Subject: Floodlight tower for vehicle roofs

Hello,

We fit out rescue, police and service vehicles. At night our crews need strong light from above the vehicle within moments of arriving, without climbing onto the roof. Please design a powered light tower that travels flat on the roof and is raised, turned and tilted from the ground. We expect to take 500 a year. It is a mid-priced product: cost matters, but a tower that fails at the scene costs us more.

It bolts to our roof bars with four M8 bolts on a 700 × 370 mm pattern. Stowed, it must stay within 1,350 mm long, 850 mm wide and 280 mm above the bars, and it may weigh 45 kg at most. Raised, the middle of the lights should stand at least 900 mm above the bars.

The vehicle supplies 24 V. We want 600 W of LED light that can run through a night. The crew must be able to aim it in any direction and keep turning either way without having to unwind it. A full turn, or a full tilt, should take no more than 20 seconds. We supply the wired handset, which is plugged in at the scene.

The tower works in wind up to 50 km/h and from −40 to 55 °C. Lights and electrical parts must meet IP66. Stowed, it has to stand rough roads for years without shaking loose.

Two things matter for safety. If power fails, the tower must stay where it is, and the crew must then be able to lower it by hand. And nobody should be able to drive it down onto its own lights from the handset.

Regards,
Vehicle equipment purchasing

# The design

**A metre of height out of 280 mm**

The lights must stand 900 mm up and lie within 280 mm. A telescopic mast that stays upright could have no section longer than 280 mm, so it would need at least four even with no overlap and no head on top. The roof gives me 1,350 mm of length instead, so one rigid tube that folds through 90° is enough. It has no sliding joints to freeze or leak.

I put the pivot 132 mm above the bars and the tilt axis of the lights at 1,034 mm. Folded, the mast's centreline lies at 147 mm, because the pivot stands 15 mm to one side of it.

Four lamps in one row would be 4 × 190 mm plus a 212 mm head, or 972 mm, which is too wide. I place two lamps on each side of the head, one above and one below the tilt axis. That gives 742 mm, and their weights nearly balance about the axis.

**Lifting the head from flat**

I estimate 190 N·m to lift the mast from lying, which equals about 21 kg at the tilt axis, 902 mm from the pivot. I design for 220 N·m. A gear motor on the pivot would have to hold that on its teeth: with a wheel of 50 mm radius, 4.4 kN on one or two of them, with road shocks on top. I prefer a linear actuator and a crank.

A 90° swing needs a stroke of about 1.41 times the crank radius. A 67 mm crank uses 94.6 mm of a 100 mm actuator. At the start of the lift the rod acts 49.6 mm from the pivot, so 220 N·m asks for 4.4 kN. I choose 6 kN, which is 1.35 times that. Its screw locks itself, so the mast stays put without power, and a hex key winds it by hand once the right cover is off.

The pivot shaft is 30 mm hardened stainless steel in two PTFE-lined bushes. Two cams on it each trip a switch at the end of travel, once the mast has met something soft: upright, the mast foot presses 1 mm into a rubber buffer; lying, the tube presses 2 mm into the foam lining of a saddle. The tilt shaft also sinks about 4.5 mm into foam in two forked uprights, so the head is held at its own end too.

The tube is 6061-T6, 70 mm outside with a 3 mm wall. Through its screw holes the section modulus is about 9,200 mm³, so 220 N·m gives 24 MPa. Tripled at the hole edges it is 72 MPa, below the 95 MPa or so that 6061-T6 bears for 500 million cycles.

**Turning without unwinding**

Endless turning rules out a plain cable loop, so there is a slip ring on each axis. The head runs on two sealed 25 mm ball bearings round a hollow steel post in the top of the mast. Pan and tilt use the same worm drive: 44 teeth, module 2, and a gear motor of 180 rpm, which gives 4.1 rpm. The worm's lead angle is asin(2/25) = 4.6°, below the friction angle of about 6° for greased steel on bronze, so it holds the aim with the motor off.

It also means that nobody can push the head round, and a head that stops turned away will not sit in its cradle. Each worm therefore has a 6 mm hex socket in its free end, behind an 8 mm hole with a rubber plug: tilt through the lid, pan through the left side. The motors have bevel gears, which turn back with the worm. Half a turn of the head takes 22 turns of the key. I allow 8 N·m at the wheel; at 40% efficiency that is 8 / 44 / 0.4 = 0.45 N·m at the key, and the motor may add 0.5 N·m. A T-handled key 400 mm long comes with each tower and fits the actuator too. It reaches past the lamps, which end 338 mm from the bottom of the pan socket. Painted marks on both axes show the parked aim.

A light barrier on each axis marks the parking place. A ring under the worm wheel keeps its beam dark, and a 2 mm gap lets the light through within about 1.5° of park. A pin that broke the beam would report a parked head whenever the light source died; with the ring, a dead source reads as not parked. The lowering relay closes only while both barriers report parking, whatever the controller's firmware does. A second relay on the control board feeds the pan and tilt motors only while the upright switch is pressed, so neither can run with the mast down.

**Heat in a small lamp**

Each lamp has twelve lenses with four LEDs under each. A cluster takes 3 A. One LED of this size is good for 2 A, so four share it at 0.75 A each. Two strings of six clusters need 17.4 V, which a driver can make from 24 V. At 6 A that is 104 W in the LEDs of each lamp, and about 115 W drawn.

The 48 LEDs give off about 1.5 W of heat each, 72 W per lamp. The housing has ten fins, 54 mm tall, with the driver between them. I estimate a rise of 40 to 45 K in still air. On a hot night that is too much for full current, so the driver reads a thermistor and turns the lamp down. That misses the 600 W, so the housings must grow, though they then cost width and weight on the roof.

**What 500 a year means for the pieces**

The base, side walls and hood are aluminium sheet, laser-cut and folded, each in one thickness with the bend radius equal to it. Shafts, hubs and bearing housings are turned from bar. The covers and the box over the control board are vacuum-formed ASA, 3 mm thick with 3° of draft, because the tools are simple.

The lamps are another matter: 2,000 housings and 2,000 bezels a year, with thin fins, suit pressure die-casting in A380. The fins taper from 4 mm to 1.8 mm so that they leave the die. The 24,000 lenses are injection-moulded in polycarbonate.

I buy the actuator, gear motors, bearings, slip rings, switches, drivers, sockets and toughened glass.

**Putting it together**

The base comes first, with its clinched nuts, stiffening ribs, cradle and saddle. The pivot is built on the bench: mast foot, shaft, both walls, buffer, crank, cams and switches. It is then lowered onto the deck as one unit. The actuator, control board and its box follow.

The tube is bonded and screwed onto the foot. The head is built on its post, lowered into the tube and held by three screws, with an O-ring below them. I leave this joint unbonded so that the pan slip ring can be changed. The lamps go on next. Then I set the cams and park sensors and paint the parking marks, and the hood and covers go on last.

**Against the brief**

- Height of the lights: met, 1,034 mm to the tilt axis.
- Stowed size: met as drawn, 1,199 × 742 × 245 mm over lamps and screw heads. That leaves the 150 W lamps 108 mm of width to grow into.
- Mass: met by calculation as drawn, about 40 kg of the 45 kg allowed; to be weighed with the 150 W lamps, which may bring it to 43 kg.
- Roof bars: met, four 9 mm holes at 700 × 370 mm.
- 24 V supply: met; 600 W takes 25 A, and the pan slip ring carries 30 A.
- Light within moments of arriving: met by calculation. The actuator makes at least 8 mm/s at full load, so its 94.6 mm take at most 12 s.
- Working from the ground: missed. The handset's socket is on the roof, in the left cover. A fixed lead must bring it within reach; the buyer must say where.
- Full turn or tilt in 20 s: met, 14.7 s at the motors' rated speed, without end on both axes.
- Wind of 50 km/h: met by calculation. Head and lamps show about 0.16 m², which gives some 25 N; I allow 40 N. That is 36 N·m at the pivot, far below the folding load, and 0.8 kN at the actuator.
- 600 W through the night: missed. The lamps draw about 460 W cold and an estimated 300 to 370 W once hot in still air. Each lamp must draw 150 W: that takes an 8 A driver and a larger housing, to shed up to twice the heat. I allow 3 kg more in all, which brings the folding load to 190 + 27 = 217 N·m; a first lamp must show that this buys enough fins, and the head must be weighed. The light output and the beam, about 35° wide, are still to be measured.
- IP66 and −40 to 55 °C: to be tested. Several head joints rely on sealant and butted foam strips, and the two key holes on rubber plugs, so the first unit needs a spray test. The side covers only shed rain.
- Rough roads: to be tested. I estimate that the foam holds the head down to about 2 g, or 1.8 g with 3 kg more in the lamps. Harder jolts would lift it; the buyer must be asked for the road shocks, and above 1.8 g a latch is needed.
- Staying up without power: met for the mast, with at most 4.4 kN on a self-locking 6 kN actuator. Whether wind can shake the worms round is to be tested; if so, they need a larger diameter.
- Lowering by hand: met by calculation. One key brings the head to its marks and then winds the mast down. Tilt comes first, because tilted lamps stand in the way of the pan key. The key bypasses the interlock, so the crew must check the marks before lowering. It also means reaching the roof and the head from a ladder and taking three screws out of the right cover.
- No lowering onto the lights from the handset: missed if a barrier's output sticks on, which reports a parked head. A dead light source, a lost supply or a broken wire holds the lowering relay open, and pan and tilt have no feed unless the mast is upright. Against a stuck output, the controller must turn each axis a few degrees off park and back before every lowering, and refuse to lower unless its barrier goes dark and lights again; that firmware is still to be written.
- Cost: not costed; parts and tools must be priced before release.

Two more weak spots remain. The worm wheels have no throat, so they touch the worm at a point until they have run in; a loaded run must show the wear, or they need a throat. And stopping the actuator early on rising current needs firmware that is still to be written; until then only its own overload cut-out protects it.

Two changes are not yet in the model that follows, and they hold up its release: the 150 W lamps and the handset's lead. The firmware against a stuck barrier output holds it up too. The T-handled key, the parking marks and the board's relays aren't drawn yet.

design.py (build123d, millimetres) builds the pieces and their assembly, and ends with product, the parts list, where each made piece names the folder of its shop programs. Its other words: bodies: what moves as one, the first standing still; joins: how the copies of a body hold; joints: a tree, each at 0 in the pose drawn; holds_by: the pair that keeps a setting, or hand, or load; stops: copies that meet at the end of a range; loops: pins that close a linkage; couples: gears, screws, belts and cables; followers: pushed along until they touch; cables: drawn only; order: each copy with the way it comes from, and how far; show: about six seconds of the product at work; stands: false if it is held, hung or bolted down; mounted: what a wall, door or bench holds; yearly: how many are made in a year; spec: the ratings, loads, sizes and flows of such a product. Part 1 of 3:

FILE: design.py
"""Roof-mounted fold-down LED light tower, 24 V: an actuator raises the mast, two worm drives pan and tilt four lamps."""
from math import acos, asin, atan2, copysign, cos, degrees, dist, pi, radians, sin, tan

from build123d import *


UP, DOWN = (Align.CENTER, Align.CENTER, Align.MIN), (Align.CENTER, Align.CENTER, Align.MAX)
CLEAR = {3: 3.4, 4: 4.5, 5: 5.5, 6: 6.6, 8: 9}
PITCH = {3: 0.5, 4: 0.7, 5: 0.8, 6: 1, 8: 1.25}
SIDES = (1, -1)
THREAD = {3: 6.5, 4: 10, 5: 12, 6: 12, 8: 18}  # depth of blind threads
PLAY = 0.05  # off every shaft that runs or slides in its bore


def grid(xs, ys):
    return [(x, y) for x in xs for y in ys]


def both(size):
    return size, -size


def ring(radius, angles):
    return [(radius * cos(radians(a)), radius * sin(radians(a))) for a in angles]


# Base
BASE_W, BASE_FRONT, BASE_BACK, BASE_T = 400, -1010, 110, 4
DECK_W, DECK = 346, 24
ROOF_HOLES = grid(both(185), (-730, -30))  # M8 roof-bar pattern, 700 x 370
CLINCH_D, STANDOFF_D = 8.7, 4.2
RIB_L, RIB_W, RIB_H, RIB_Y = 328, 30, DECK - BASE_T, (53, -82)  # under the deck, behind and in front of the mast
RIB_WALL, RIB_DECK = grid(both(42), both(7)), grid((151, 75, -75, -151), [0])

# Fold
PIVOT_Y, PIVOT_Z, PIVOT_D = -15, 132, 30
TILT_Z, MAST_D = 1034, 70
STOW_Y, STOW_Z = PIVOT_Y + PIVOT_Z - TILT_Z, PIVOT_Z - PIVOT_Y
WALL_X, WALL_T, WALL_FRONT, WALL_BACK, WALL_TOP = 58, 4, -372, 72, 168
WALL_FEET = grid([24], (-355, -220))
HOUSING_D, HOUSING_T, REGISTER_D = 62, 15.5, 40
HOUSING_SCREWS = ring(26, (45, 135, 225, 315))
PIVOT_BUSH = (PIVOT_D, 34, 16, 42, 2)  # ISO 3547 flanged bush: bore, outside, length, flange, its thickness
FOOT_W, FOOT_BELOW, FOOT_ABOVE, FOOT_SPIGOT, FOOT_BORE = 80, 54, 36, 60, 49
FOOT_PIN_X, PIN_D, PIN_L, DUCT_D = 24, 10, 50, 18
SHAFT_LEFT, SHAFT_RIGHT, SHAFT_BORE, LINER_L = -86, 109, 20, 30
HARNESS = [(4.5, 2.6, 3), (4.5, 2.6, -3), (5.5, -3.2, 0)]  # diameter and place of each cable in the pivot shaft
STOP_D, BUFFER_D, BUFFER_L, BUFFER_SQUEEZE = 20, 30, 70, 1  # the rubber lets the mast run on past its switch
STOP_AT = (BUFFER_SQUEEZE - (FOOT_W + BUFFER_D) / 2, 90)
CRANK_X, CRANK_R, CRANK_T, CRANK_HUB, CRANK_EYE, CRANK_ANGLE, CLEVIS_D = 94, 67, 20, 56, 30, 44, 12
CRANK_PIN, STOWED_PIN = [(PIVOT_Y + y, PIVOT_Z + z) for y, z in ring(CRANK_R, (270 - CRANK_ANGLE, 360 - CRANK_ANGLE))]
ANCHOR_PIN, ANCHOR_H, ANCHOR_T, ANCHOR_W = (-325, 62), 58, 24, 52
ANCHOR_SIDE, ANCHOR_UNDER = [(-360, 50), (-360, 70)], [(100, -360), (CRANK_X, -322)]
REACH = dist(CRANK_PIN, ANCHOR_PIN)
STROKE = round(dist(STOWED_PIN, ANCHOR_PIN) - REACH, 2)  # of the actuator's 100, with the rest shared between its ends
SLOPE = atan2(CRANK_PIN[1] - ANCHOR_PIN[1], CRANK_PIN[0] - ANCHOR_PIN[0])
CAM_R, CAM_LIFT, CAM_NOSE, CAM_T, CAM_X = 24, 2, 8, 9, (-65.7, -75)  # one for each end, set on the shaft
CAM_LEAD, CAM_FLANK = 10, acos((CAM_R - CAM_NOSE) / (CAM_R + CAM_LIFT - CAM_NOSE))  # each switch trips on the flank, once the mast has pressed into its rubber
CAM_SLIT, CAM_SCREW, CAM_SINK = 1.5, (-19.5, 6.5), 6  # a screw across the slit clamps each cam where it is set
SWITCH_R, SWITCH_T, PLUNGER_R = 35.5, 10.3, 2
SWITCH_HOLES = [(5.15, 2), (-5.15, -20.2)]  # V-type microswitch, 22.2 x 10.3
TRIP = (CAM_R + PLUNGER_R) * (1 / cos(CAM_FLANK - radians(CAM_LEAD)) - 1)

# Cradle and saddle
CRADLE_W, CRADLE_D, CRADLE_T, FORK_H, FORK_R, FORK_ANGLE, FORK_APEX = 274, 90, 12, 186, 14, 17, 76
CUSHION_W, CUSHION_FLOOR, CUSHION_VEE, CUSHION_TOP = 34, 100, 112, 122  # dovetailed into the notch; the stowed shaft sinks 4.5 into it
CRADLE_SCREWS = grid(both(88), [0])
SADDLE_Y, SADDLE_T, SADDLE_W, SADDLE_FOOT, SADDLE_STEM, SADDLE_RIM = -785, 20, 92, 10, 40, 8
SADDLE_R, LINING_T, LINING_SQUEEZE, SADDLE_TIP, SADDLE_EDGE = MAST_D / 2 + 1, 6, 2, 116, 3.5
SADDLE_CENTRE = STOW_Z - DECK - MAST_D / 2 + LINING_SQUEEZE + SADDLE_R
SADDLE_SCREWS = grid(both(34), [0])

# Covers
COVER_X, COVER_Y, COVER_W, COVER_L, COVER_H, COVER_T = 107, -150, 122, 496, 174, 3
COVER_DRAFT, COVER_R, COVER_END_R, OPENING_L, OPENING_H, OPENING_R = 3, 30, 13, 448, 154, 20
OPENING_LEAN = 20  # the opening is routed from below
COVER_GAP, SEAL_T, SEAL_FITTED = 1, 2, 1.75  # drain gap, and rubber washers
POWER_AT, CONTROL_AT, POWER_D, CONTROL_D = (-26, 112), (24, 112), 20, 16
CLIP_Y, CLIP_W, CLIP_T, CLIP_L, CLIP_FOOT, CLIP_SCREW, COVER_HOLE = 180, 24, 4, 30, 20, 20, 5.5
BOARD_AT, BOARD_W, BOARD_L, PCB_T, STANDOFF_L = (-113, -194), 90, 180, 1.6, 12
BOARD_HOLES = grid(both(40), (-85, 0, 85))
PLUGS = {"supply": (-19, -81), "lamps": (25, -81), "actuator": (-21.75, -28), "upright": (-30, 80), "stowed": (-18, 80), "handset": (-38.5, 34), "head": (12, 80)}  # pin 1
BOX_W, BOX_L, BOX_H, BOX_T, BOX_FLANGE_W, BOX_FLANGE_L = 98, 202, 66, 3, 101, 244
BOX_SCREWS, BOX_HOLE, FOAM_T, FOAM_FITTED = grid(both(38), both(112)), 8.5, 3, 2
GLAND_D, GLAND_X, GLAND_Z = 12, (-21, 0, 21), (48, 26)  # a gland for each cable, in the box's ends
BOX_ROUTES = [(37, (16, -15, 37), 84), (37, (-33, -35, 37), 64), (56, 16), (55, (-29, 45, 55), 55), (54, 60), (48, 80),
              (28, (-2, 54, 38), 13), (41, 13), (28, (21, 23, 63), 26)]  # to each gland: the height of the first corner, a loop, and the last corner's depth in the box
SERVICE_LOOP, LOOP_CORNERS = 175, [(-141, 16), (-25, 3)]  # the sockets' leads double back over the box, so that the cover can be lifted off and laid aside
BEND, CORE = 3, 2.2  # every cable bends on 3 diameters; a single core of 1 mm2
WALL_LEAD, WALL_LEAD_D = (56, 48), 11  # behind the crank's sweep

# Mast
MAST_T, MAST_FOOT, MAST_TOP = 3, PIVOT_Z + FOOT_ABOVE, 932
MAST_L, MAST_BORE = MAST_TOP - MAST_FOOT, MAST_D - 2 * MAST_T
SPIGOT_D, MAST_SCREW, MAST_ANGLES = MAST_BORE - 0.3, 12, (30, 150, 270)
MAST_CORD, MAST_SEAL_Z, MAST_GROOVE, MAST_LEAD = 3, -24, (59.2, 4), (1, 2)  # greased O-ring 58 x 3 on the post, below its screws, and its lead-in in the tube
POST_SPIGOT, POST_BORE, SHAFT_D, NUT_D, NUT_T = 45, 13.5, 25, 24, 7
PAN_SEAL, COLLAR_T, SHOULDER_D = (50, 2.5), 2, 31  # greased O-ring between post and pan housing
RING_SCREWS, PAN_SLIP_L, ROTOR_NOSE = ring(24, (90, 210, 330)), 60, 12
DRIVE_D, DRIVE_T, DRIVE_FOOT, DRIVE_SLOT = 12, 1, MAST_TOP - POST_SPIGOT + 1, (3, 10)  # the tube turns the slip ring's rotor, and carries its leads
ARM_L, ARM_W, ARM_T, PILLAR_H, PILLAR_THREAD = 54, 20, 2, 55, 6

# Head
HEAD_W, HEAD_D, HEAD_Z, HEAD_H, HOOD_T, FLOOR_T, SIDE_T = 212, 188, 944, 195, 2, 10, 12
FLOOR_Z, SIDE_X = HEAD_Z + FLOOR_T, HEAD_W / 2 - SIDE_T
TAPE_W, TAPE_T, SEAL_GAP, CORD, CORD_FITTED = 10, 4, 2.7, 6, 4.2  # foam in every seam of hood and lid
BUTT = 1  # each foam strip is cut this much long at each end, and presses on what it meets there
SIDE_W, SIDE_H, RIM_W, RECESS = HEAD_D - 2 * (HOOD_T + SEAL_GAP), HEAD_H - FLOOR_T - HOOD_T - SEAL_GAP, 11, 1.5
HOOD_SCREW_X, SIDE_SCREWS = 62, grid(both(SIDE_X + 5), (-70, 0, 70))
SIDE_DOWELS, DOWEL_D, DOWEL_L, DOWEL_HOLE = grid(both(SIDE_X + 5), both(35)), 4, 16, 10
HEAD_VENT, FUSE_AT, FUSE_SCREWS = (70, 20), (40, -72), grid(both(30), [0])
BEARING_D, BEARING_W = 47, 12  # 6005
PAN_D, PAN_L, PAN_FLANGE, PAN_FLANGE_T = 58, 36, 84, 8
PAN_Z, PAN_SCREWS = HEAD_Z - PAN_FLANGE_T, ring(35, (45, 135, 225, 315))
STRIP_Y, STRIP_SCREWS = 72, grid(both(52), [0])
BUSH_D, BUSH_FLANGE, BUSH_FLANGE_T, BUSH_L = 32, 40, 8, SIDE_T - RECESS + 1
SEAL_GROOVE = (28.4, 2.7)  # O-ring 25 x 2, in each bush and each lamp bar
CIRCLIP_X, CIRCLIP = SIDE_X - 1.3, (23.9, 1.2)  # DIN 471, 25
TILT_BORE, OUTLET_X, OUTLET_L, OUTLET_W, POCKET_D, POCKET_SINK = 12.7, 22, 32, 12, 6.1, 4
LAMP_CABLE, LAMP_CABLE_Y, SPLICE = 5.5, 3.1, 20  # 2 x 1 mm2, two in each half of the shaft, which begin on either side of its slot
RING_LEADS = [(1, -LAMP_CABLE_Y, (-16.5, 1.1), (30, 30)), (1, LAMP_CABLE_Y, (-16.5, 3.3), (26, 26)), (-1, -LAMP_CABLE_Y, (-18.7, 1.1), (16, 12)),
              (-1, LAMP_CABLE_Y, (-18.7, 3.3), (22, 18))]  # for each lamp: its side, its place in the shaft, where its cores leave the rotor, and the x of their corners
TAB_R, TAB_HOLE, TAB_PIN_D, TAB_PIN_L, SLIP_X, SLIP_L = 43, 8, 4, 14, 50, 38  # the slip ring's tab floats on its pin, in rubber
ROTOR_X, ROTOR_SCREW_X, ROTOR_POCKET, ROTOR_SINK = SLIP_X - 10, SLIP_X - 5, 5.1, 2  # the rotor's screw stands in a pocket of the shaft
HUB_X, HUB_D, HUB_T, HUB_SCREWS = 145, 50, 12, ring(19, (45, 135, 225, 315))
BAR_X, BAR_W, BAR_L, BAR_T, BAR_SEAT, GROMMET_D = HUB_X + HUB_T, 44, 256, 20, 12, 16
BAR_SINK = (11, 9.5)

# Worm drive, the same for pan and tilt
MODULE, TEETH, WORM_D, WORM_L, BACKLASH, FACE = 2, 44, 25, 32, 0.2, 16
HELIX = asin(MODULE / WORM_D)
LEAD, WHEEL_D = pi * MODULE / cos(HELIX), MODULE * TEETH / cos(HELIX)
CENTRES, WORM_H, NECK_D, JOURNAL_D, MOTOR_SHAFT = (WHEEL_D + WORM_D) / 2, 38, 19, 10, 8
WHEEL_HUB_D, WHEEL_HUB_L, WHEEL_SCREW = 40, 12, 8.5
WHEEL_Z = WORM_H - FACE / 2 - WHEEL_HUB_L
KEY_W, KEY_H, KEY_L, KEY_SINK, KEYWAY_TOP = 8, 7, 22, 4, 15.8  # DIN 6885 A
BRACKET_L, BRACKET_W, BRACKET_H, BRACKET_T, BRACKET_LEG, BRACKET_THREAD = 80, 44, 61, 6, 8, 7.3
BRACKET_SCREWS, MOTOR_SCREWS, WORM_SCREW = grid(both(25), both(13)), grid(both(16), both(16)), 28
WORM_BORE, THRUST_T, MOTOR_PILOT, MOTOR_THREAD = 18, 1.5, (30, 2), 10
WORM_BUSH = (JOURNAL_D, 12, 7, 18, 1)
SENSOR_Y, SENSOR_H, SENSOR_SCREWS = 38, 26, grid(both(14), [0])
PARK_T, PARK_GAP, PARK_GAP_H = 1.5, 2, 8  # a ring under the wheel keeps the sensor's beam dark, but for a gap within 1.5 degrees of park
HAND_KEY, KEY_HOLE = 6, 8  # a long key turns each worm by hand, through a plugged hole in the head
PAN_HAND, TILT_HAND = (CENTRES, TILT_Z - FLOOR_Z - WORM_H), (WORM_H - SIDE_X, TILT_Z + CENTRES - HEAD_Z)  # on the left side and on the lid

# Lamps
LAMP_X, LAMP_Y, LAMP_Z, LAMP_W, LAMP_H, LAMP_R = 276, -24, 94, 190, 156, 14
BEZEL_T, WINDOW_W, WINDOW_H = 14, 160, 124
GLASS_W, GLASS_H, GLASS_T, GASKET_T, GASKET_RIM, SQUEEZED = WINDOW_W + 10, WINDOW_H + 10, 4, 2, 1.4, 1.6
FLANGE_T, ROOM, LAMP_BACK, FIN_H, CAST_THREAD = 5, 18, 22, 54, 8
FIN_X = [side * (25.5 + 14 * k) for k in range(5) for side in SIDES]
PAD_X, PAD_L, LAMP_SCREWS = 86, 64, grid(both(20), [-34])
BEZEL_SCREWS = grid(both(90), both(45)) + grid(both(45), both(72))
LEDS, LENS_D, LENS_H = grid((-60, -20, 20, 60), (-40, 0, 40)), 36, 12.5
LENS_RIM, LENS_OPENING, LENS_APEX, GATE_FLAT = 11, 34, 8.5, 17.4  # a convex middle gathers the LEDs' forward light
LENS_PRISMS = [(5, LENS_RIM), (5.1, 6), (5.4, 6), (8, LENS_RIM), (8.1, 6), (8.4, 6), (11.5, LENS_RIM),
               (11.7, 0), (12.7, 0), (12.8, 6), (LENS_OPENING / 2, LENS_RIM)]  # three rings reflect their side light forward, and the last is the foot
REFLECTOR_H, REFLECTOR_T, REFLECTOR_SCREWS = 13.5, 2, grid(both(40), both(20))
LED_BOARD_W, LED_BOARD_H, LED_BOARD_T, LED_PADS = 156, 120, 0.8, [(0, 0), (0, -10), (0, -38)]
THERMAL_T, VENT_D = 0.5, 3
LAMP_VENT = Location((-GLASS_W / 2, 52, -FLANGE_T), (0, -2, 0)) * Location((0, 0, -8), (0, -90, 0))
DRIVER_SCREWS, DRIVER_BOSS, LEAD_AT, LEAD_D, LEADS = grid([0], both(52)), 8, (0, 20), 9, grid((2.6, -2.6, 0), [0])
LAMP_PLUG = Location((0, 45, 16), (-90, 0, 0))  # on the driver's end


def on(place, points):
    """Places at these points of a plane or location."""
    return [Location(place) * Pos(*p) for p in points]


def across(x, points, way):
    """Places at (y, z) on a face at x, looking along +x or -x."""
    return [Location((x, y, z), (0, 90 * way, 0)) for y, z in points]


def radial(radius, z, angles):
    return [Rot(0, 0, a) * Location((radius, 0, z), (0, 90, 0)) for a in angles]


def holes(places, d, depth):
    with Locations(*places):
        Cylinder(d / 2, depth, align=DOWN, mode=Mode.SUBTRACT)


def tapped(places, size, depth=None):
    """Blind threads, with the core hole two pitches deeper."""
    depth = depth or THREAD[size]
    holes(places, size, depth)
    holes(places, size - PITCH[size], depth + 2 * PITCH[size])


def top(z, points=((0, 0),)):
    return on(Pos(0, 0, z), points)


def under(z, points=((0, 0),)):
    return [place * Rot(180, 0, 0) for place in top(z, points)]


def turned(points):
    """A solid of revolution about z, from (diameter, z) corners."""
    with BuildPart() as part:
        with BuildSketch(Plane.XZ):
            Polygon(*[(d / 2, z) for d, z in points], align=None)
        revolve(axis=Axis.Z)
    return part.part


def bored(outside, inside):
    return turned([*outside, *reversed(inside)])


def bent(points, t):
    """The section of a sheet along this middle line, with inside radii of one thickness."""
    with BuildSketch() as section:
        with BuildLine():
            FilletPolyline(*points, radius=1.5 * t)
        trace(line_width=t)
    return section.sketch


def drafted(plane, w, h, r, depth, draft):
    """A rounded rectangle that narrows by the draft angle as it leaves the plane."""
    less = abs(depth) * tan(radians(draft))
    with BuildPart() as part:
        for z, by in ((0, 0), (depth, less)):
            with BuildSketch(plane.offset(z)):
                RectangleRounded(w - 2 * by, h - 2 * by, r - by)
        loft(ruled=True)
    return part.part


def pegs(z, points, d, length, draft=2):
    """Drafted bosses that hang down from z."""
    with Locations(*top(z, points)):
        Cone(d / 2 - length * tan(radians(draft)), d / 2, length, align=DOWN)


def keyway(z):
    """The key's seat in a shaft along z, on its +x side."""
    with BuildPart() as part:
        with BuildSketch(Plane.YZ.offset(SHAFT_D / 2 - KEY_SINK)):
            with Locations((0, z)):
                SlotOverall(KEY_L, KEY_W, rotation=90)
        extrude(amount=KEY_H)
    return part.part


def clips(side):
    """Two clips inside a cover's outer wall, and one at its back."""
    return [Location((side * (COVER_W / 2 - COVER_T), y, 0), (0, 0, 90 - 90 * side)) for y in both(CLIP_Y)] + [Location((0, COVER_L / 2 - COVER_T, 0), (0, 0, 90))]


COVERS = [Pos(side * COVER_X, COVER_Y, DECK) for side in SIDES]
CLIPS = [place * clip for side, place in zip(SIDES, COVERS) for clip in clips(side)]
CLIP_FACE = Rot(0, -COVER_DRAFT, 0) * Location((0, 0, CLIP_SCREW), (0, 90, 0))
CLIP_FEET = [tuple((clip * Pos(-CLIP_FOOT, 0, 0)).position)[:2] for clip in CLIPS]
BOX_FEET = [(BOARD_AT[0] + x, BOARD_AT[1] + y) for x, y in BOX_SCREWS]
WALL_ON_RIBS, DECK_ON_RIBS = [[(x, at + y) for at in RIB_Y for x, y in points] for points in (RIB_WALL, RIB_DECK)]
WALL_NUTS = [(side * x, y) for side in SIDES for x, y in WALL_FEET]
DECK_NUTS = (WALL_NUTS + CLIP_FEET + [at for at in BOX_FEET if at not in DECK_ON_RIBS]
             + [(x, STOW_Y) for x, _ in CRADLE_SCREWS] + [(x, SADDLE_Y) for x, _ in SADDLE_SCREWS])
STANDOFFS = [(BOARD_AT[0] + x, BOARD_AT[1] + y) for x, y in BOARD_HOLES]
SOCKETS = [Pos(0, -COVER_L / 2, 0) * Rot(90 - COVER_DRAFT, 0, 0) * Pos(*at) for at in (POWER_AT, CONTROL_AT)]
GLANDS = [Rot(0, 0, a) * Pos(0, -BOX_L / 2, 0) * Rot(90 - COVER_DRAFT, 0, 0) * Pos(x, z) for a, rows in ((0, GLAND_Z[:1]), (180, GLAND_Z)) for z in rows for x in GLAND_X]
SWITCHES = [Plane((-WALL_X - WALL_T - n * SWITCH_T, PIVOT_Y - SWITCH_R, PIVOT_Z), (0, -1, 0), (-1, 0, 0)).location for n in (0, 1)]
POST_SEAT = PAN_Z - MAST_TOP
POST_WHEEL = POST_SEAT + PAN_L
POST_NUT = POST_WHEEL + WHEEL_HUB_L + FACE
ARM_Z = FLOOR_Z + PILLAR_H
DRIVE_L, SPACER_L = ARM_Z + ARM_T - DRIVE_FOOT, PAN_L - 2 * BEARING_W
TILT_END, TILT_KEY = BAR_X + BAR_SEAT - 0.5, -SIDE_X + WHEEL_Z + (WHEEL_HUB_L + FACE) / 2
BAR_PAD, BAR_WAIST, BAR_STEP = LAMP_X - PAD_X - BAR_X, 2 * LAMP_Z - PAD_L + 4, LAMP_Y + FLANGE_T + 3
BAR_SCREWS = [(LAMP_Y - z, side * LAMP_Z + y) for side in SIDES for y, z in LAMP_SCREWS]


BASE_HALF = [((DECK_W - BASE_T) / 2, DECK - BASE_T / 2), ((DECK_W - BASE_T) / 2, BASE_T / 2), (BASE_W / 2, BASE_T / 2)]
BASE_LINE = [(-x, z) for x, z in reversed(BASE_HALF)] + BASE_HALF


def make_base():
    with BuildPart() as part:
        with BuildSketch(Plane.XZ.offset(-BASE_BACK)):
            add(bent(BASE_LINE, BASE_T))
        extrude(amount=BASE_BACK - BASE_FRONT, dir=(0, -1, 0))
        holes(top(BASE_T, ROOF_HOLES), CLEAR[8], BASE_T)
        holes(top(DECK, ANCHOR_UNDER), CLEAR[8], BASE_T)
        holes(top(DECK, WALL_ON_RIBS + DECK_ON_RIBS), CLEAR[6], BASE_T)
        holes(top(DECK, DECK_NUTS), CLINCH_D, BASE_T)
        holes(top(DECK, STANDOFFS), STANDOFF_D, BASE_T)
    return part.part

def make_deck_rib():
    with BuildPart() as part:
        Box(RIB_L, RIB_W, RIB_H, align=UP)
        holes(top(RIB_H, RIB_WALL + RIB_DECK), 6, RIB_H)
    return part.part


def make_cradle_floor():
    with BuildPart() as part:
        Box(CRADLE_W - 2 * CRADLE_T, CRADLE_D, CRADLE_T, align=UP)
        holes(top(CRADLE_T, CRADLE_SCREWS), CLEAR[6], CRADLE_T)
    return part.part


NOTCH_MOUTH, NOTCH_NECK = [(z - FORK_APEX) * tan(radians(FORK_ANGLE)) for z in (FORK_H, CUSHION_TOP)]
CUSHION = [(-CUSHION_W / 2, CUSHION_FLOOR, 2), (CUSHION_W / 2, CUSHION_FLOOR, 2), (NOTCH_NECK, CUSHION_TOP, 0.5), (0, CUSHION_VEE, FORK_R), (-NOTCH_NECK, CUSHION_TOP, 0.5)]


def rounded_polygon(corners):
    """From (x, y, radius) corners."""
    with BuildSketch() as outline:
        Polygon(*[(x, y) for x, y, _ in corners], align=None)
        for x, y, r in corners:
            if r:
                fillet(outline.vertices().sort_by_distance((x, y, 0))[0], r)
    return outline.sketch


def make_cradle_fork():
    half = CRADLE_D / 2
    right = [(half, 0, 0), (half, 130, 0), (half - 2, FORK_H, 4.5), (NOTCH_MOUTH, FORK_H, 4.5), (NOTCH_NECK, CUSHION_TOP, 0), CUSHION[1]]
    with BuildPart() as part:
        add(rounded_polygon(right + [(-x, y, r) for x, y, r in reversed(right)]))
        extrude(amount=CRADLE_T)
    return part.part


def make_fork_cushion():
    with BuildPart() as part:
        add(rounded_polygon(CUSHION))
        extrude(amount=CRADLE_T)
    return part.part

def make_saddle():
    r = SADDLE_R + LINING_T
    with BuildPart() as part:
        with BuildSketch() as outline:
            with Locations((0, SADDLE_CENTRE)):
                Circle(r + SADDLE_RIM)
            Rectangle(SADDLE_STEM, SADDLE_CENTRE, align=(Align.CENTER, Align.MIN))
            Rectangle(SADDLE_W, SADDLE_FOOT, align=(Align.CENTER, Align.MIN))
            with Locations((0, SADDLE_CENTRE)):
                Circle(r, mode=Mode.SUBTRACT)
            with Locations((0, SADDLE_TIP)):
                Rectangle(2 * SADDLE_W, SADDLE_CENTRE, align=(Align.CENTER, Align.MIN), mode=Mode.SUBTRACT)
            fillet([v for v in outline.vertices() if v.Y > 1], SADDLE_EDGE)
        extrude(amount=SADDLE_T / 2, both=True)
        holes(on(Plane.ZX.offset(SADDLE_FOOT), [(y, x) for x, y in SADDLE_SCREWS]), CLEAR[6], SADDLE_FOOT)
    return part.part


def wall_line(side):
    x, z = side * (WALL_X + WALL_T / 2), DECK + WALL_T / 2
    return [(side * 0.5, z), (x, z), (x, WALL_TOP)]


def wall(side):
    outer = side * (WALL_X + WALL_T)
    with BuildPart() as part:
        with BuildSketch(Plane.XZ.offset(-WALL_BACK)):
            add(bent(wall_line(side), WALL_T))
        extrude(amount=WALL_BACK - WALL_FRONT, dir=(0, -1, 0))
        holes(top(DECK + WALL_T, [(x, y) for x, y in WALL_NUTS + WALL_ON_RIBS if x * side > 0]), CLEAR[6], WALL_T)
        holes(across(outer, [(PIVOT_Y, PIVOT_Z)], side), REGISTER_D + PLAY, WALL_T)
        holes(across(outer, [(PIVOT_Y + y, PIVOT_Z + z) for y, z in HOUSING_SCREWS], side), CLEAR[5], WALL_T)
        holes(across(outer, [WALL_LEAD], side), WALL_LEAD_D, WALL_T)
        holes(across(outer, [STOP_AT] + (ANCHOR_SIDE if side > 0 else []), side), CLEAR[8], WALL_T)
        if side < 0:
            holes(on(SWITCHES[0], SWITCH_HOLES), 3, WALL_T)
    return part.part


def make_right_wall():
    return wall(1)


def make_left_wall():
    return wall(-1)


HOUSING_L = HOUSING_T + WALL_T
HOUSING_OUT = [(HOUSING_D - 2, 0), (HOUSING_D, 1), (HOUSING_D, HOUSING_T), (REGISTER_D, HOUSING_T), (REGISTER_D, HOUSING_L - 0.5), (REGISTER_D - 1, HOUSING_L)]
HOUSING_IN = [(PIVOT_BUSH[1] + 1, 0), (PIVOT_BUSH[1], 0.5), (PIVOT_BUSH[1], HOUSING_L)]


def make_pivot_housing():
    with BuildPart() as part:
        add(bored(HOUSING_OUT, HOUSING_IN))
        holes(top(HOUSING_T, HOUSING_SCREWS), 5, HOUSING_T)
    return part.part


def make_stop_bar():
    with BuildPart() as part:
        Cylinder(STOP_D / 2, 2 * WALL_X)
        chamfer(part.edges().filter_by(GeomType.CIRCLE), 0.5)
        tapped(top(WALL_X) + under(-WALL_X), 8)
    return part.part


def make_mast_foot():
    tip = FOOT_ABOVE + FOOT_SPIGOT
    with BuildPart() as part:
        with BuildSketch(Plane.XY.offset(-FOOT_BELOW)):
            Rectangle(FOOT_W, FOOT_W)
        extrude(amount=FOOT_BELOW + FOOT_ABOVE)
        with Locations((0, 0, FOOT_ABOVE)):
            Cylinder(SPIGOT_D / 2, FOOT_SPIGOT, align=UP)
        chamfer(part.edges().sort_by(Axis.Z)[-1], 1)
        holes(top(tip), FOOT_BORE, FOOT_SPIGOT)
        holes(top(FOOT_ABOVE, [(0, PIVOT_Y)]), DUCT_D, FOOT_ABOVE)
        holes(across(FOOT_W / 2, [(PIVOT_Y, 0)], 1), PIVOT_D, FOOT_W)
        holes(on(Plane.XZ.offset(FOOT_W / 2), [(FOOT_PIN_X, 0)]), PIN_D, FOOT_W)
        holes(radial(SPIGOT_D / 2, FOOT_ABOVE + MAST_SCREW, MAST_ANGLES), 6, 12)
    return part.part


SHAFT_DUCT = DUCT_D / 2 + 1 - SHAFT_LEFT
SHAFT_PINS = radial(PIVOT_D / 2, FOOT_PIN_X, [0]) + radial(PIVOT_D / 2, CRANK_X, [180 - CRANK_ANGLE])


def make_pivot_shaft():
    """Along z; its x is the product's y. The cable runs in from the left end and up into the mast."""
    with BuildPart() as part:
        with Locations((0, 0, SHAFT_LEFT)):
            Cylinder((PIVOT_D - PLAY) / 2, SHAFT_RIGHT - SHAFT_LEFT, align=UP)
        chamfer(part.edges().filter_by(GeomType.CIRCLE), 1)
        holes(under(SHAFT_LEFT), SHAFT_BORE, SHAFT_DUCT)
        holes(radial(PIVOT_D / 2, 0, [90]), DUCT_D, PIVOT_D / 2)
        holes(SHAFT_PINS, PIN_D, PIVOT_D)
    return part.part


def make_crank():
    with BuildPart() as part:
        with BuildSketch():
            lean = acos((CRANK_HUB - CRANK_EYE) / 2 / CRANK_R)
            hub, eye = [(x + d / 2 * cos(lean), d / 2 * sin(lean)) for x, d in ((0, CRANK_HUB), (CRANK_R, CRANK_EYE))]
            Polygon((hub[0], -hub[1]), (eye[0], -eye[1]), eye, hub, align=None)
            Circle(CRANK_HUB / 2)
            with Locations((CRANK_R, 0)):
                Circle(CRANK_EYE / 2)
        extrude(amount=CRANK_T / 2, both=True)
        holes(top(CRANK_T / 2), PIVOT_D, CRANK_T)
        holes(top(CRANK_T / 2, [(CRANK_R, 0)]), CLEVIS_D, CRANK_T)
        holes(radial(CRANK_HUB, 0, [90]), PIN_D, 2 * CRANK_HUB)
    return part.part


def make_anchor():
    left, back, nose = WALL_X + WALL_T, WALL_FRONT + ANCHOR_T, ANCHOR_PIN[0] + 14
    a, b = CRANK_X - CRANK_T / 2, CRANK_X + CRANK_T / 2
    with BuildPart() as part:
        with BuildSketch(Plane.XY.offset(DECK)) as outline:
            Polygon((left, WALL_FRONT), (left + ANCHOR_W, WALL_FRONT), (left + ANCHOR_W, back), (b, back), (b, nose), (a, nose), (a, back), (left, back), align=None)
            fillet([v for v in outline.vertices() if v.Y == back and a <= v.X <= b], 9)
        extrude(amount=ANCHOR_H)
        holes(across(b, [ANCHOR_PIN], 1), CLEVIS_D, CRANK_T)
        tapped(across(left, ANCHOR_SIDE, -1) + under(DECK, ANCHOR_UNDER), 8)
    return part.part


CAM_SEAT = Location((*CAM_SCREW, CAM_T / 2), (-90, 0, 0))


def cam_outline():
    far = CAM_R + CAM_LIFT - CAM_NOSE
    a, b = [(x + r * cos(CAM_FLANK), r * sin(CAM_FLANK)) for x, r in ((0, CAM_R), (far, CAM_NOSE))]
    with BuildSketch() as outline:
        Circle(CAM_R)
        Polygon((a[0], -a[1]), (b[0], -b[1]), b, a, align=None)
        with Locations((far, 0)):
            Circle(CAM_NOSE)
    return outline.sketch


def make_fold_cam():
    with BuildPart() as part:
        add(cam_outline())
        extrude(amount=CAM_T)
        holes(top(CAM_T), PIVOT_D, CAM_T)
        Box(CAM_R, CAM_SLIT, CAM_T, align=(Align.MAX, Align.CENTER, Align.MIN), mode=Mode.SUBTRACT)
        with BuildSketch(CAM_SEAT):
            SlotCenterPoint((-CAM_SINK, 0), (0, 0), CAM_SINK)
        extrude(amount=CAM_R, mode=Mode.SUBTRACT)
        holes([CAM_SEAT], CLEAR[3], CAM_SCREW[1])
        holes([CAM_SEAT], 3, CAM_R)
    return part.part


def cover_body(wall, skirt=-COVER_GAP):
    w, l, h, lean = COVER_W / 2 - wall, COVER_L / 2 - wall, COVER_H - wall, tan(radians(COVER_DRAFT))
    with BuildPart() as part:
        for z in (-skirt, h):
            with BuildSketch(Plane.XY.offset(z)):
                Rectangle(2 * (w - z * lean), 2 * (l - z * lean))
        loft(ruled=True)
        fillet(part.edges().filter_by(Axis.Y).group_by(Axis.Z)[-1], COVER_R - wall)
        fillet([e for e in part.edges() if abs(e.center().Y) > l / 2 and e.center().Z > COVER_GAP + 1], COVER_END_R - wall)
    return part.part


def cover(side):
    with BuildPart() as part:
        add(cover_body(0))
        add(cover_body(COVER_T), mode=Mode.SUBTRACT)
        with BuildSketch(Plane.YZ.rotated((0, -side * OPENING_LEAN, 0)).offset(side * 10)):
            RectangleRounded(OPENING_L, 2 * OPENING_H, OPENING_R)
        extrude(amount=-side * COVER_W, mode=Mode.SUBTRACT)
        holes([clip * CLIP_FACE * Pos(0, 0, COVER_T + 1) for clip in clips(side)], COVER_HOLE, COVER_T + 2)
        if side < 0:
            for socket, d in zip(SOCKETS, (POWER_D, CONTROL_D)):
                holes([socket * Pos(0, 0, 1)], d + 0.5, COVER_T + 2)
    return part.part


def make_right_cover():
    return cover(1)


def make_left_cover():
    return cover(-1)


CLIP_LINE = [(-CLIP_L, CLIP_T / 2)] + [(-CLIP_T / 2 - z * tan(radians(COVER_DRAFT)), z) for z in (CLIP_T / 2, CLIP_L)]


def make_cover_clip():
    with BuildPart() as part:
        with BuildSketch(Plane.XZ):
            add(bent(CLIP_LINE, CLIP_T))
        extrude(amount=CLIP_W / 2, both=True)
        holes(top(CLIP_T, [(-CLIP_FOOT, 0)]), CLEAR[6], CLIP_T)
        holes([CLIP_FACE * Pos(0, 0, 1)], 4, CLIP_T + 2)
    return part.part


def make_control_board():
    with BuildPart() as part:
        Box(BOARD_W, BOARD_L, PCB_T, align=UP)
        holes(top(PCB_T, BOARD_HOLES), 3.2, PCB_T)
    return part.part


def box_body(wall):
    with BuildPart() as part:
        add(drafted(Plane.XY, BOX_W - 2 * wall, BOX_L - 2 * wall, 10 - wall, BOX_H - wall, COVER_DRAFT))
        fillet(part.edges().group_by(Axis.Z)[-1], 6 - wall)
    return part.part


def make_board_box():
    with BuildPart() as part:
        Box(BOX_FLANGE_W, BOX_FLANGE_L, BOX_T, align=UP)
        add(box_body(0))
        add(box_body(BOX_T), mode=Mode.SUBTRACT)
        holes(top(BOX_T, BOX_SCREWS), BOX_HOLE, BOX_T)
        holes([gland * Pos(0, 0, 1) for gland in GLANDS], GLAND_D + 0.3, BOX_T + 2)
        holes(top(BOX_H), VENT_D, BOX_T)
    return part.part


def make_box_gasket():
    with BuildPart() as part:
        with BuildSketch():
            RectangleRounded(BOX_FLANGE_W, BOX_FLANGE_L, 4)
            RectangleRounded(BOX_W - 2 * BOX_T, BOX_L - 2 * BOX_T, 8, mode=Mode.SUBTRACT)
        extrude(amount=FOAM_T)
        holes(top(FOAM_T, BOX_SCREWS), BOX_HOLE, FOAM_T)
    return part.part


MAST_MOUTH = [(MAST_BORE + 2 * MAST_LEAD[0], 0), (MAST_BORE, MAST_LEAD[1])]
MAST_IN = MAST_MOUTH + [(d, MAST_L - z) for d, z in reversed(MAST_MOUTH)]


def make_mast_tube():
    """Both ends are alike; the holes are deburred inside, where the O-ring passes."""
    with BuildPart() as part:
        add(bored([(MAST_D, 0), (MAST_D, MAST_L)], MAST_IN))
        for z in (MAST_SCREW, MAST_L - MAST_SCREW):
            holes(radial(MAST_D / 2, z, MAST_ANGLES), CLEAR[6], 2 * MAST_T)
    return part.part


POST = [(SPIGOT_D - 2, -POST_SPIGOT), (SPIGOT_D, 1 - POST_SPIGOT), (SPIGOT_D, 0), (MAST_D, 0), (MAST_D, COLLAR_T), (PAN_SEAL[0], COLLAR_T),
        (PAN_SEAL[0], POST_SEAT - 0.5), (SHOULDER_D, POST_SEAT - 0.5), (SHOULDER_D, POST_SEAT),
        (SHAFT_D - 0.01, POST_SEAT), (SHAFT_D - 0.01, POST_WHEEL - 0.5), (SHAFT_D - PLAY, POST_WHEEL), (SHAFT_D - PLAY, POST_NUT - 4),
        (21.8, POST_NUT - 4), (21.8, POST_NUT - 1), (NUT_D, POST_NUT - 1), (NUT_D, POST_NUT + NUT_T), (NUT_D - 2, POST_NUT + NUT_T + 1)]
POST_KEY = POST_WHEEL + KEY_L / 2 + 1


def make_pan_post():
    with BuildPart() as part:
        add(turned([(POST_BORE, POST[0][1]), *POST, (POST_BORE, POST[-1][1])]))
        add(keyway(POST_KEY), mode=Mode.SUBTRACT)
        with Locations((0, 0, MAST_SEAL_Z - MAST_GROOVE[1] / 2)):
            add(sleeve(MAST_GROOVE[0], MAST_D, MAST_GROOVE[1]), mode=Mode.SUBTRACT)
        tapped(radial(SPIGOT_D / 2, -MAST_SCREW, MAST_ANGLES), 6)
        tapped(under(-POST_SPIGOT, RING_SCREWS), 4)
    return part.part


SPACER_OUT, SPACER_IN = [[(d, 0), (d, SPACER_L)] for d in (SHOULDER_D, SHAFT_D + 0.2)]


def make_bearing_spacer():
    """As long as the housing's shoulder, so that the nut clamps the inner rings and spares the balls."""
    return bored(SPACER_OUT, SPACER_IN)


def make_drive_tube():
    width, length = DRIVE_SLOT
    with BuildPart() as part:
        Cylinder(DRIVE_D / 2, DRIVE_L, align=UP)
        holes(top(DRIVE_L), DRIVE_D - 2 * DRIVE_T, DRIVE_L)
        with BuildSketch(Plane.YZ):
            SlotOverall(2 * length, width, rotation=90)
        extrude(amount=DRIVE_D, mode=Mode.SUBTRACT)
    return part.part


ARM_HOLES = [(0, 0, DRIVE_D + 0.1), (0, ARM_L, CLEAR[4])]


def make_drive_arm():
    with BuildPart() as part:
        with BuildSketch():
            with Locations((0, ARM_L / 2)):
                SlotCenterToCenter(ARM_L, ARM_W, rotation=90)
        extrude(amount=ARM_T)
        for x, y, d in ARM_HOLES:
            holes(top(ARM_T, [(x, y)]), d, ARM_T)
    return part.part


PAN_OUT = [(PAN_FLANGE - 2, 0), (PAN_FLANGE, 1), (PAN_FLANGE, PAN_FLANGE_T), (PAN_D, PAN_FLANGE_T), (PAN_D, PAN_L - 1), (PAN_D - 2, PAN_L)]
PAN_SEAT = [(BEARING_D + 1, 0), (BEARING_D - 0.02, 0.5), (BEARING_D - 0.02, BEARING_W), (BEARING_D - 5, BEARING_W)]
PAN_IN = PAN_SEAT + [(d, PAN_L - z) for d, z in reversed(PAN_SEAT)]


def make_pan_housing():
    with BuildPart() as part:
        add(bored(PAN_OUT, PAN_IN))
        holes(top(PAN_FLANGE_T, PAN_SCREWS), 5, PAN_FLANGE_T)
    return part.part


def drive_threads():
    """Threads for a worm bracket and a park sensor, in a face at z = 0 round the wheel's axis."""
    tapped(on(Pos(0, -CENTRES), BRACKET_SCREWS), 5, BRACKET_THREAD)
    tapped(on(Pos(0, SENSOR_Y), SENSOR_SCREWS), 3)


FLOOR_EDGE = [Rot(0, 0, a) * place for a in (0, 180) for place in on(Plane.XZ.offset(HEAD_D / 2 - HOOD_T), grid(both(HOOD_SCREW_X), [-FLOOR_T / 2]))]
SIDE_FOOT, FOOT_DOWELS = [on(Plane.ZX.offset(TILT_Z - FLOOR_Z), [(SIDE_X - x, y) for x, y in points if x > 0]) for points in (SIDE_SCREWS, SIDE_DOWELS)]


def make_head_floor():
    """z = 0 is its upper face."""
    with BuildPart() as part:
        Box(HEAD_W, HEAD_D - 2 * HOOD_T, FLOOR_T, align=DOWN)
        holes(top(0), PAN_D + 0.1, FLOOR_T)
        holes(top(0, PAN_SCREWS + SIDE_SCREWS), CLEAR[5], FLOOR_T)
        holes(top(0, SIDE_DOWELS), DOWEL_D, FLOOR_T)
        holes(top(0, [HEAD_VENT]), VENT_D, FLOOR_T)
        drive_threads()
        tapped(on(Pos(0, STRIP_Y), STRIP_SCREWS), 3)
        tapped(top(0, [(0, ARM_L)]), 4, BRACKET_THREAD)
        tapped(FLOOR_EDGE, 4)
    return part.part

def side_outline(more=0):
    with BuildSketch() as outline:
        Rectangle(SIDE_W + 2 * more, SIDE_H + more, align=(Align.CENTER, Align.MIN))
        fillet(outline.vertices().group_by(Axis.Y)[-1], 1 + more)
    return outline.sketch


def side_plate(side):
    """z = 0 is its inner face and the tilt axis its origin; its y points down."""
    foot = TILT_Z - FLOOR_Z
    with BuildPart() as part:
        with BuildSketch():
            with Locations(Location((0, foot), 180)):
                add(side_outline())
        extrude(amount=-SIDE_T)
        with BuildSketch(Plane.XY.offset(-SIDE_T)):
            with Locations((0, foot - SIDE_H / 2)):
                RectangleRounded(SIDE_W - 2 * RIM_W, SIDE_H - 2 * RIM_W, 9)
        extrude(amount=RECESS, mode=Mode.SUBTRACT)
        holes(top(0), BUSH_D, SIDE_T)
        tapped(SIDE_FOOT, 5)
        holes(FOOT_DOWELS, DOWEL_D, DOWEL_HOLE)
        if side < 0:
            drive_threads()
            holes(top(0, [PAN_HAND]), KEY_HOLE, SIDE_T)
        else:
            holes(top(0, [(0, -TAB_R)]), TAB_PIN_D, TAB_PIN_L / 2)
            tapped(on(Pos(*FUSE_AT), FUSE_SCREWS), 3)
    return part.part


def make_right_side():
    return side_plate(1)


def make_left_side():
    return side_plate(-1)


HOOD_Y, HOOD_TOP, LIP_SCREW = (HEAD_D - HOOD_T) / 2, HEAD_H - HOOD_T / 2, HEAD_H - 17
HOOD_LINE = [(-HOOD_Y, 0), (-HOOD_Y, HOOD_TOP), (HOOD_Y + HOOD_T, HOOD_TOP), (HOOD_Y + HOOD_T, HEAD_H - 26)]  # its back laps over the lid
HOOD_SCREWS = (on(Plane.XZ.offset(HEAD_D / 2), grid(both(HOOD_SCREW_X), [FLOOR_T / 2]))
               + on(Plane.ZX.offset(HEAD_D / 2 + HOOD_T), grid([LIP_SCREW], both(HOOD_SCREW_X))))
LID_SCREWS, LID_NUTS, LID_NUT_D = grid(both(HOOD_SCREW_X), [FLOOR_T / 2]), grid(both(HOOD_SCREW_X), [LIP_SCREW]), 5.4

def make_hood():
    with BuildPart() as part:
        with BuildSketch(Plane.YZ):
            add(bent(HOOD_LINE, HOOD_T))
        extrude(amount=HEAD_W / 2, both=True)
        holes(HOOD_SCREWS, CLEAR[4], HOOD_T)
    return part.part


def make_lid():
    with BuildPart() as part:
        Box(HEAD_W, FLOOR_T + SIDE_H, HOOD_T, align=(Align.CENTER, Align.MIN, Align.MIN))
        holes(top(HOOD_T, LID_SCREWS), CLEAR[4], HOOD_T)
        holes(top(HOOD_T, LID_NUTS), LID_NUT_D, HOOD_T)
        holes(top(HOOD_T, [TILT_HAND]), KEY_HOLE, HOOD_T)
    return part.part


BUSH_OUT = [(BUSH_D - 1, -BUSH_L), (BUSH_D + 0.08, 1 - BUSH_L), (BUSH_D + 0.08, 0), (BUSH_FLANGE, 0), (BUSH_FLANGE, BUSH_FLANGE_T - 1), (BUSH_FLANGE - 2, BUSH_FLANGE_T)]
BUSH_IN = [(SHAFT_D + 0.04, -BUSH_L), (SHAFT_D + 0.04, BUSH_FLANGE_T - 0.5), (SHAFT_D + 1, BUSH_FLANGE_T)]  # closes in when pressed home


def make_tilt_bush():
    """z = 0 is the flange's seat."""
    with BuildPart() as part:
        add(bored(BUSH_OUT, BUSH_IN))
        with Locations((0, 0, BUSH_FLANGE_T / 2)):
            Cylinder(SEAL_GROOVE[0] / 2, SEAL_GROOVE[1], mode=Mode.SUBTRACT)
    return part.part


def make_tilt_shaft():
    d, (groove, t) = SHAFT_D - PLAY, CIRCLIP
    half = [(d, CIRCLIP_X - t - 0.1), (groove, CIRCLIP_X - t - 0.1), (groove, CIRCLIP_X), (d, CIRCLIP_X), (d, TILT_END - 1), (d - 2, TILT_END), (TILT_BORE, TILT_END)]
    with BuildPart() as part:
        add(turned([(a, -z) for a, z in reversed(half)] + half))
        add(keyway(TILT_KEY), mode=Mode.SUBTRACT)
        with BuildSketch(Plane.YZ):
            with Locations((0, OUTLET_X)):
                SlotOverall(OUTLET_L, OUTLET_W, rotation=90)
        extrude(amount=d, mode=Mode.SUBTRACT)
        for z in both(HUB_X + HUB_T / 2):
            holes(radial(d / 2, z, [0]), POCKET_D, POCKET_SINK)
        holes(radial(d / 2, ROTOR_SCREW_X, [270]), ROTOR_POCKET, ROTOR_SINK)
    return part.part


HUB_OUT, HUB_IN = [(HUB_D - 2, 0), (HUB_D, 1), (HUB_D, HUB_T)], [(SHAFT_D + 1, 0), (SHAFT_D, 0.5), (SHAFT_D, HUB_T)]


def make_hub():
    with BuildPart() as part:
        add(bored(HUB_OUT, HUB_IN))
        holes(top(HUB_T, HUB_SCREWS), 5, HUB_T)
        holes(radial(HUB_D / 2, HUB_T / 2, [0]), 6, HUB_D / 2)
    return part.part


def make_lamp_bar():
    """z = 0 lies on the hub; its x is the product's y."""
    with BuildPart() as part:
        with BuildSketch():
            RectangleRounded(BAR_W, BAR_L, 12)
        extrude(amount=BAR_PAD)
        with Locations((0, 0, BAR_T)):
            Box(BAR_W, BAR_WAIST, BAR_PAD, align=UP, mode=Mode.SUBTRACT)
        with Locations((BAR_STEP - BAR_W / 2, 0, BAR_T)):
            Box(BAR_W, BAR_L, BAR_PAD, align=UP, mode=Mode.SUBTRACT)
        holes(under(0), SHAFT_D, BAR_SEAT)
        holes(under(0), *SEAL_GROOVE)
        holes(under(0), GROMMET_D, BAR_T)
        holes(under(0, HUB_SCREWS), CLEAR[5], BAR_T)
        holes(under(0, BAR_SCREWS), CLEAR[6], BAR_PAD)
        holes(under(0, BAR_SCREWS), *BAR_SINK)
    return part.part


WHEEL_HUB = [(31, 0), (31, 1.5), (WHEEL_HUB_D, 1.5), (WHEEL_HUB_D, WHEEL_HUB_L)]


def make_worm_wheel():
    base, root, tip = WHEEL_D / 2 * cos(radians(20)), WHEEL_D / 2 - 1.25 * MODULE, WHEEL_D / 2 + MODULE
    involute = lambda r: tan(acos(base / r)) - acos(base / r)
    half = lambda r: degrees((pi * MODULE / 2 - BACKLASH) / (MODULE * TEETH) + involute(WHEEL_D / 2) - involute(r))
    radii, twist, step = (root, (root + tip) / 2 - 0.5, tip), degrees(FACE * tan(HELIX) / (WHEEL_D / 2)), 360 / TEETH
    with BuildSketch(Plane.XY.offset(WHEEL_HUB_L)) as section:
        with BuildLine():
            for k in range(TEETH):
                middle = k * step - twist / 2
                rise, fall = [[ring(r, [middle + way * half(r)])[0] for r in radii] for way in (-1, 1)]
                ThreePointArc(*rise)
                RadiusArc(rise[-1], fall[-1], -tip)
                ThreePointArc(*fall)
                Line(fall[0], ring(root, [middle + step - half(root)])[0])
        make_face()
    with BuildPart() as part:
        add(Solid.extrude_linear_with_rotation(section.sketch.face(), (0, 0, WHEEL_HUB_L), (0, 0, FACE), twist))
        add(turned([(0, 0), *WHEEL_HUB, (0, WHEEL_HUB_L)]))
        add(sleeve(2 * SENSOR_Y - PARK_T, 2 * SENSOR_Y + PARK_T, WHEEL_HUB_L))
        holes(under(0), SHAFT_D, WHEEL_HUB_L + FACE)
        Cone(SHAFT_D / 2 + 0.5, SHAFT_D / 2, 0.5, align=UP, mode=Mode.SUBTRACT)
        Box(KEYWAY_TOP, KEY_W, WHEEL_HUB_L + FACE, align=(Align.MIN, Align.CENTER, Align.MIN), mode=Mode.SUBTRACT)
        holes(radial(WHEEL_HUB_D / 2, WHEEL_SCREW, [180]), 5, WHEEL_HUB_D / 2)
        holes(radial(SENSOR_Y + 2, WHEEL_SCREW, [180]), CLEAR[5], 4)  # the screw's way in through the ring, clear of the beam
        with Locations((0, SENSOR_Y, 0)):
            Box(PARK_GAP, 3 * PARK_T, PARK_GAP_H, align=UP, mode=Mode.SUBTRACT)
    return part.part


WORM_TIP, WORM_ROOT = WORM_D + 2 * MODULE, WORM_D - 2.5 * MODULE
WORM_SHOULDER, WORM_END = BRACKET_LEG + WORM_BUSH[4] + 0.2 - BRACKET_L / 2, BRACKET_L / 2 - MOTOR_PILOT[1] - THRUST_T - 0.1
WORM = [(JOURNAL_D - 1, WORM_SHOULDER - 8), (JOURNAL_D - PLAY, WORM_SHOULDER - 7.5), (JOURNAL_D - PLAY, WORM_SHOULDER), (NECK_D, WORM_SHOULDER),
        (NECK_D, -WORM_L / 2), (WORM_TIP, 3 - WORM_L / 2), (WORM_TIP, WORM_L / 2 - 3), (NECK_D, WORM_L / 2), (NECK_D, WORM_END - 0.5), (NECK_D - 1, WORM_END)]


def make_worm():
    gap = lambda d: LEAD / 4 + (d - WORM_D) / 2 * tan(radians(20))
    with BuildPart() as groove:
        with BuildLine():
            path = Helix(LEAD, LEAD, WORM_D / 2)
        with BuildSketch(Plane.XZ):
            Polygon(*[(d / 2, way * gap(d)) for d, way in ((WORM_ROOT, -1), (WORM_TIP + 1, -1), (WORM_TIP + 1, 1), (WORM_ROOT, 1))], align=None)
        sweep(path=path, is_frenet=True)
    with BuildPart() as part:
        add(turned([(0, WORM[0][1]), *WORM, (0, WORM_END)]), rotation=(0, 0, 90))
        for k in range(-3, 3):
            add(groove.part.moved(Pos(0, 0, k * LEAD)), mode=Mode.SUBTRACT)
        holes(top(WORM_END), MOTOR_SHAFT, WORM_BORE)
        holes(radial(NECK_D / 2, WORM_SCREW, [90]), 5, NECK_D / 2)
        holes(under(WORM[0][1]), HAND_KEY + 0.1, 7.5)
        with BuildSketch(Plane.XY.offset(WORM[0][1])):
            RegularPolygon(HAND_KEY / 2, 6, major_radius=False)
        extrude(amount=6, mode=Mode.SUBTRACT)
    return part.part


MOTOR_HOLES = [(y, WORM_H + z) for y, z in MOTOR_SCREWS]


def make_worm_bracket():
    """The motor's pilot and the bush are bored in line; a key reaches the motor's screws through the far leg."""
    with BuildPart() as part:
        Box(BRACKET_L, BRACKET_W, BRACKET_H, align=UP)
        with Locations((0, 0, BRACKET_T)):
            Box(BRACKET_L - 2 * BRACKET_LEG, BRACKET_W, BRACKET_H, align=UP, mode=Mode.SUBTRACT)
        holes(top(BRACKET_T, BRACKET_SCREWS), CLEAR[5], BRACKET_T)
        for way, seat, screws in ((1, MOTOR_PILOT[0], CLEAR[4]), (-1, WORM_BUSH[1], CLEAR[6])):
            holes(across(way * BRACKET_L / 2, [(0, WORM_H)], way), seat, BRACKET_LEG)
            holes(across(way * BRACKET_L / 2, MOTOR_HOLES, way), screws, BRACKET_LEG)
    return part.part


def lamp_casting():
    """z = 0 is the rim, and the light leaves along +z."""
    back = -LAMP_BACK - FIN_H
    with BuildPart() as fins:
        with BuildSketch(Plane.XZ):
            for x in FIN_X:
                Polygon((x - 0.9, back), (x + 0.9, back), (x + 2, -LAMP_BACK), (x - 2, -LAMP_BACK), align=None)
        extrude(amount=60, both=True)
        with BuildSketch(Plane.YZ) as arch:
            Polygon((-38, back), (38, back), (60, -LAMP_BACK), (-60, -LAMP_BACK), align=None)
            fillet(arch.vertices().group_by(Axis.Y)[0], 25)
        extrude(amount=LAMP_W, both=True, mode=Mode.INTERSECT)
    with BuildPart() as part:
        add(drafted(Plane.XY, LAMP_W, LAMP_H, LAMP_R, -FLANGE_T, 3))
        add(drafted(Plane.XY.offset(-FLANGE_T), GLASS_W, GLASS_H, 8, FLANGE_T - LAMP_BACK, 2))
        add(fins.part)
        add(drafted(Plane((4 - PAD_X - 1.5, 0, -FLANGE_T)), 9, PAD_L, 3, -37, 1))
        pegs(-LAMP_BACK, REFLECTOR_SCREWS + DRIVER_SCREWS, 8, DRIVER_BOSS)
        add(drafted(Plane.XY, WINDOW_W + 2, WINDOW_H + 2, 5, -ROOM, 3), mode=Mode.SUBTRACT)
        fillet(part.edges().filter_by(Axis.Y).filter_by(lambda e: abs(e.center().Z + LAMP_BACK) < 0.01 and abs(e.center().X) < 80), 1)
        fillet(part.edges().filter_by(Plane.XY).filter_by_position(Axis.Z, -ROOM - 0.01, 0.01 - ROOM), 1)
    return part.part
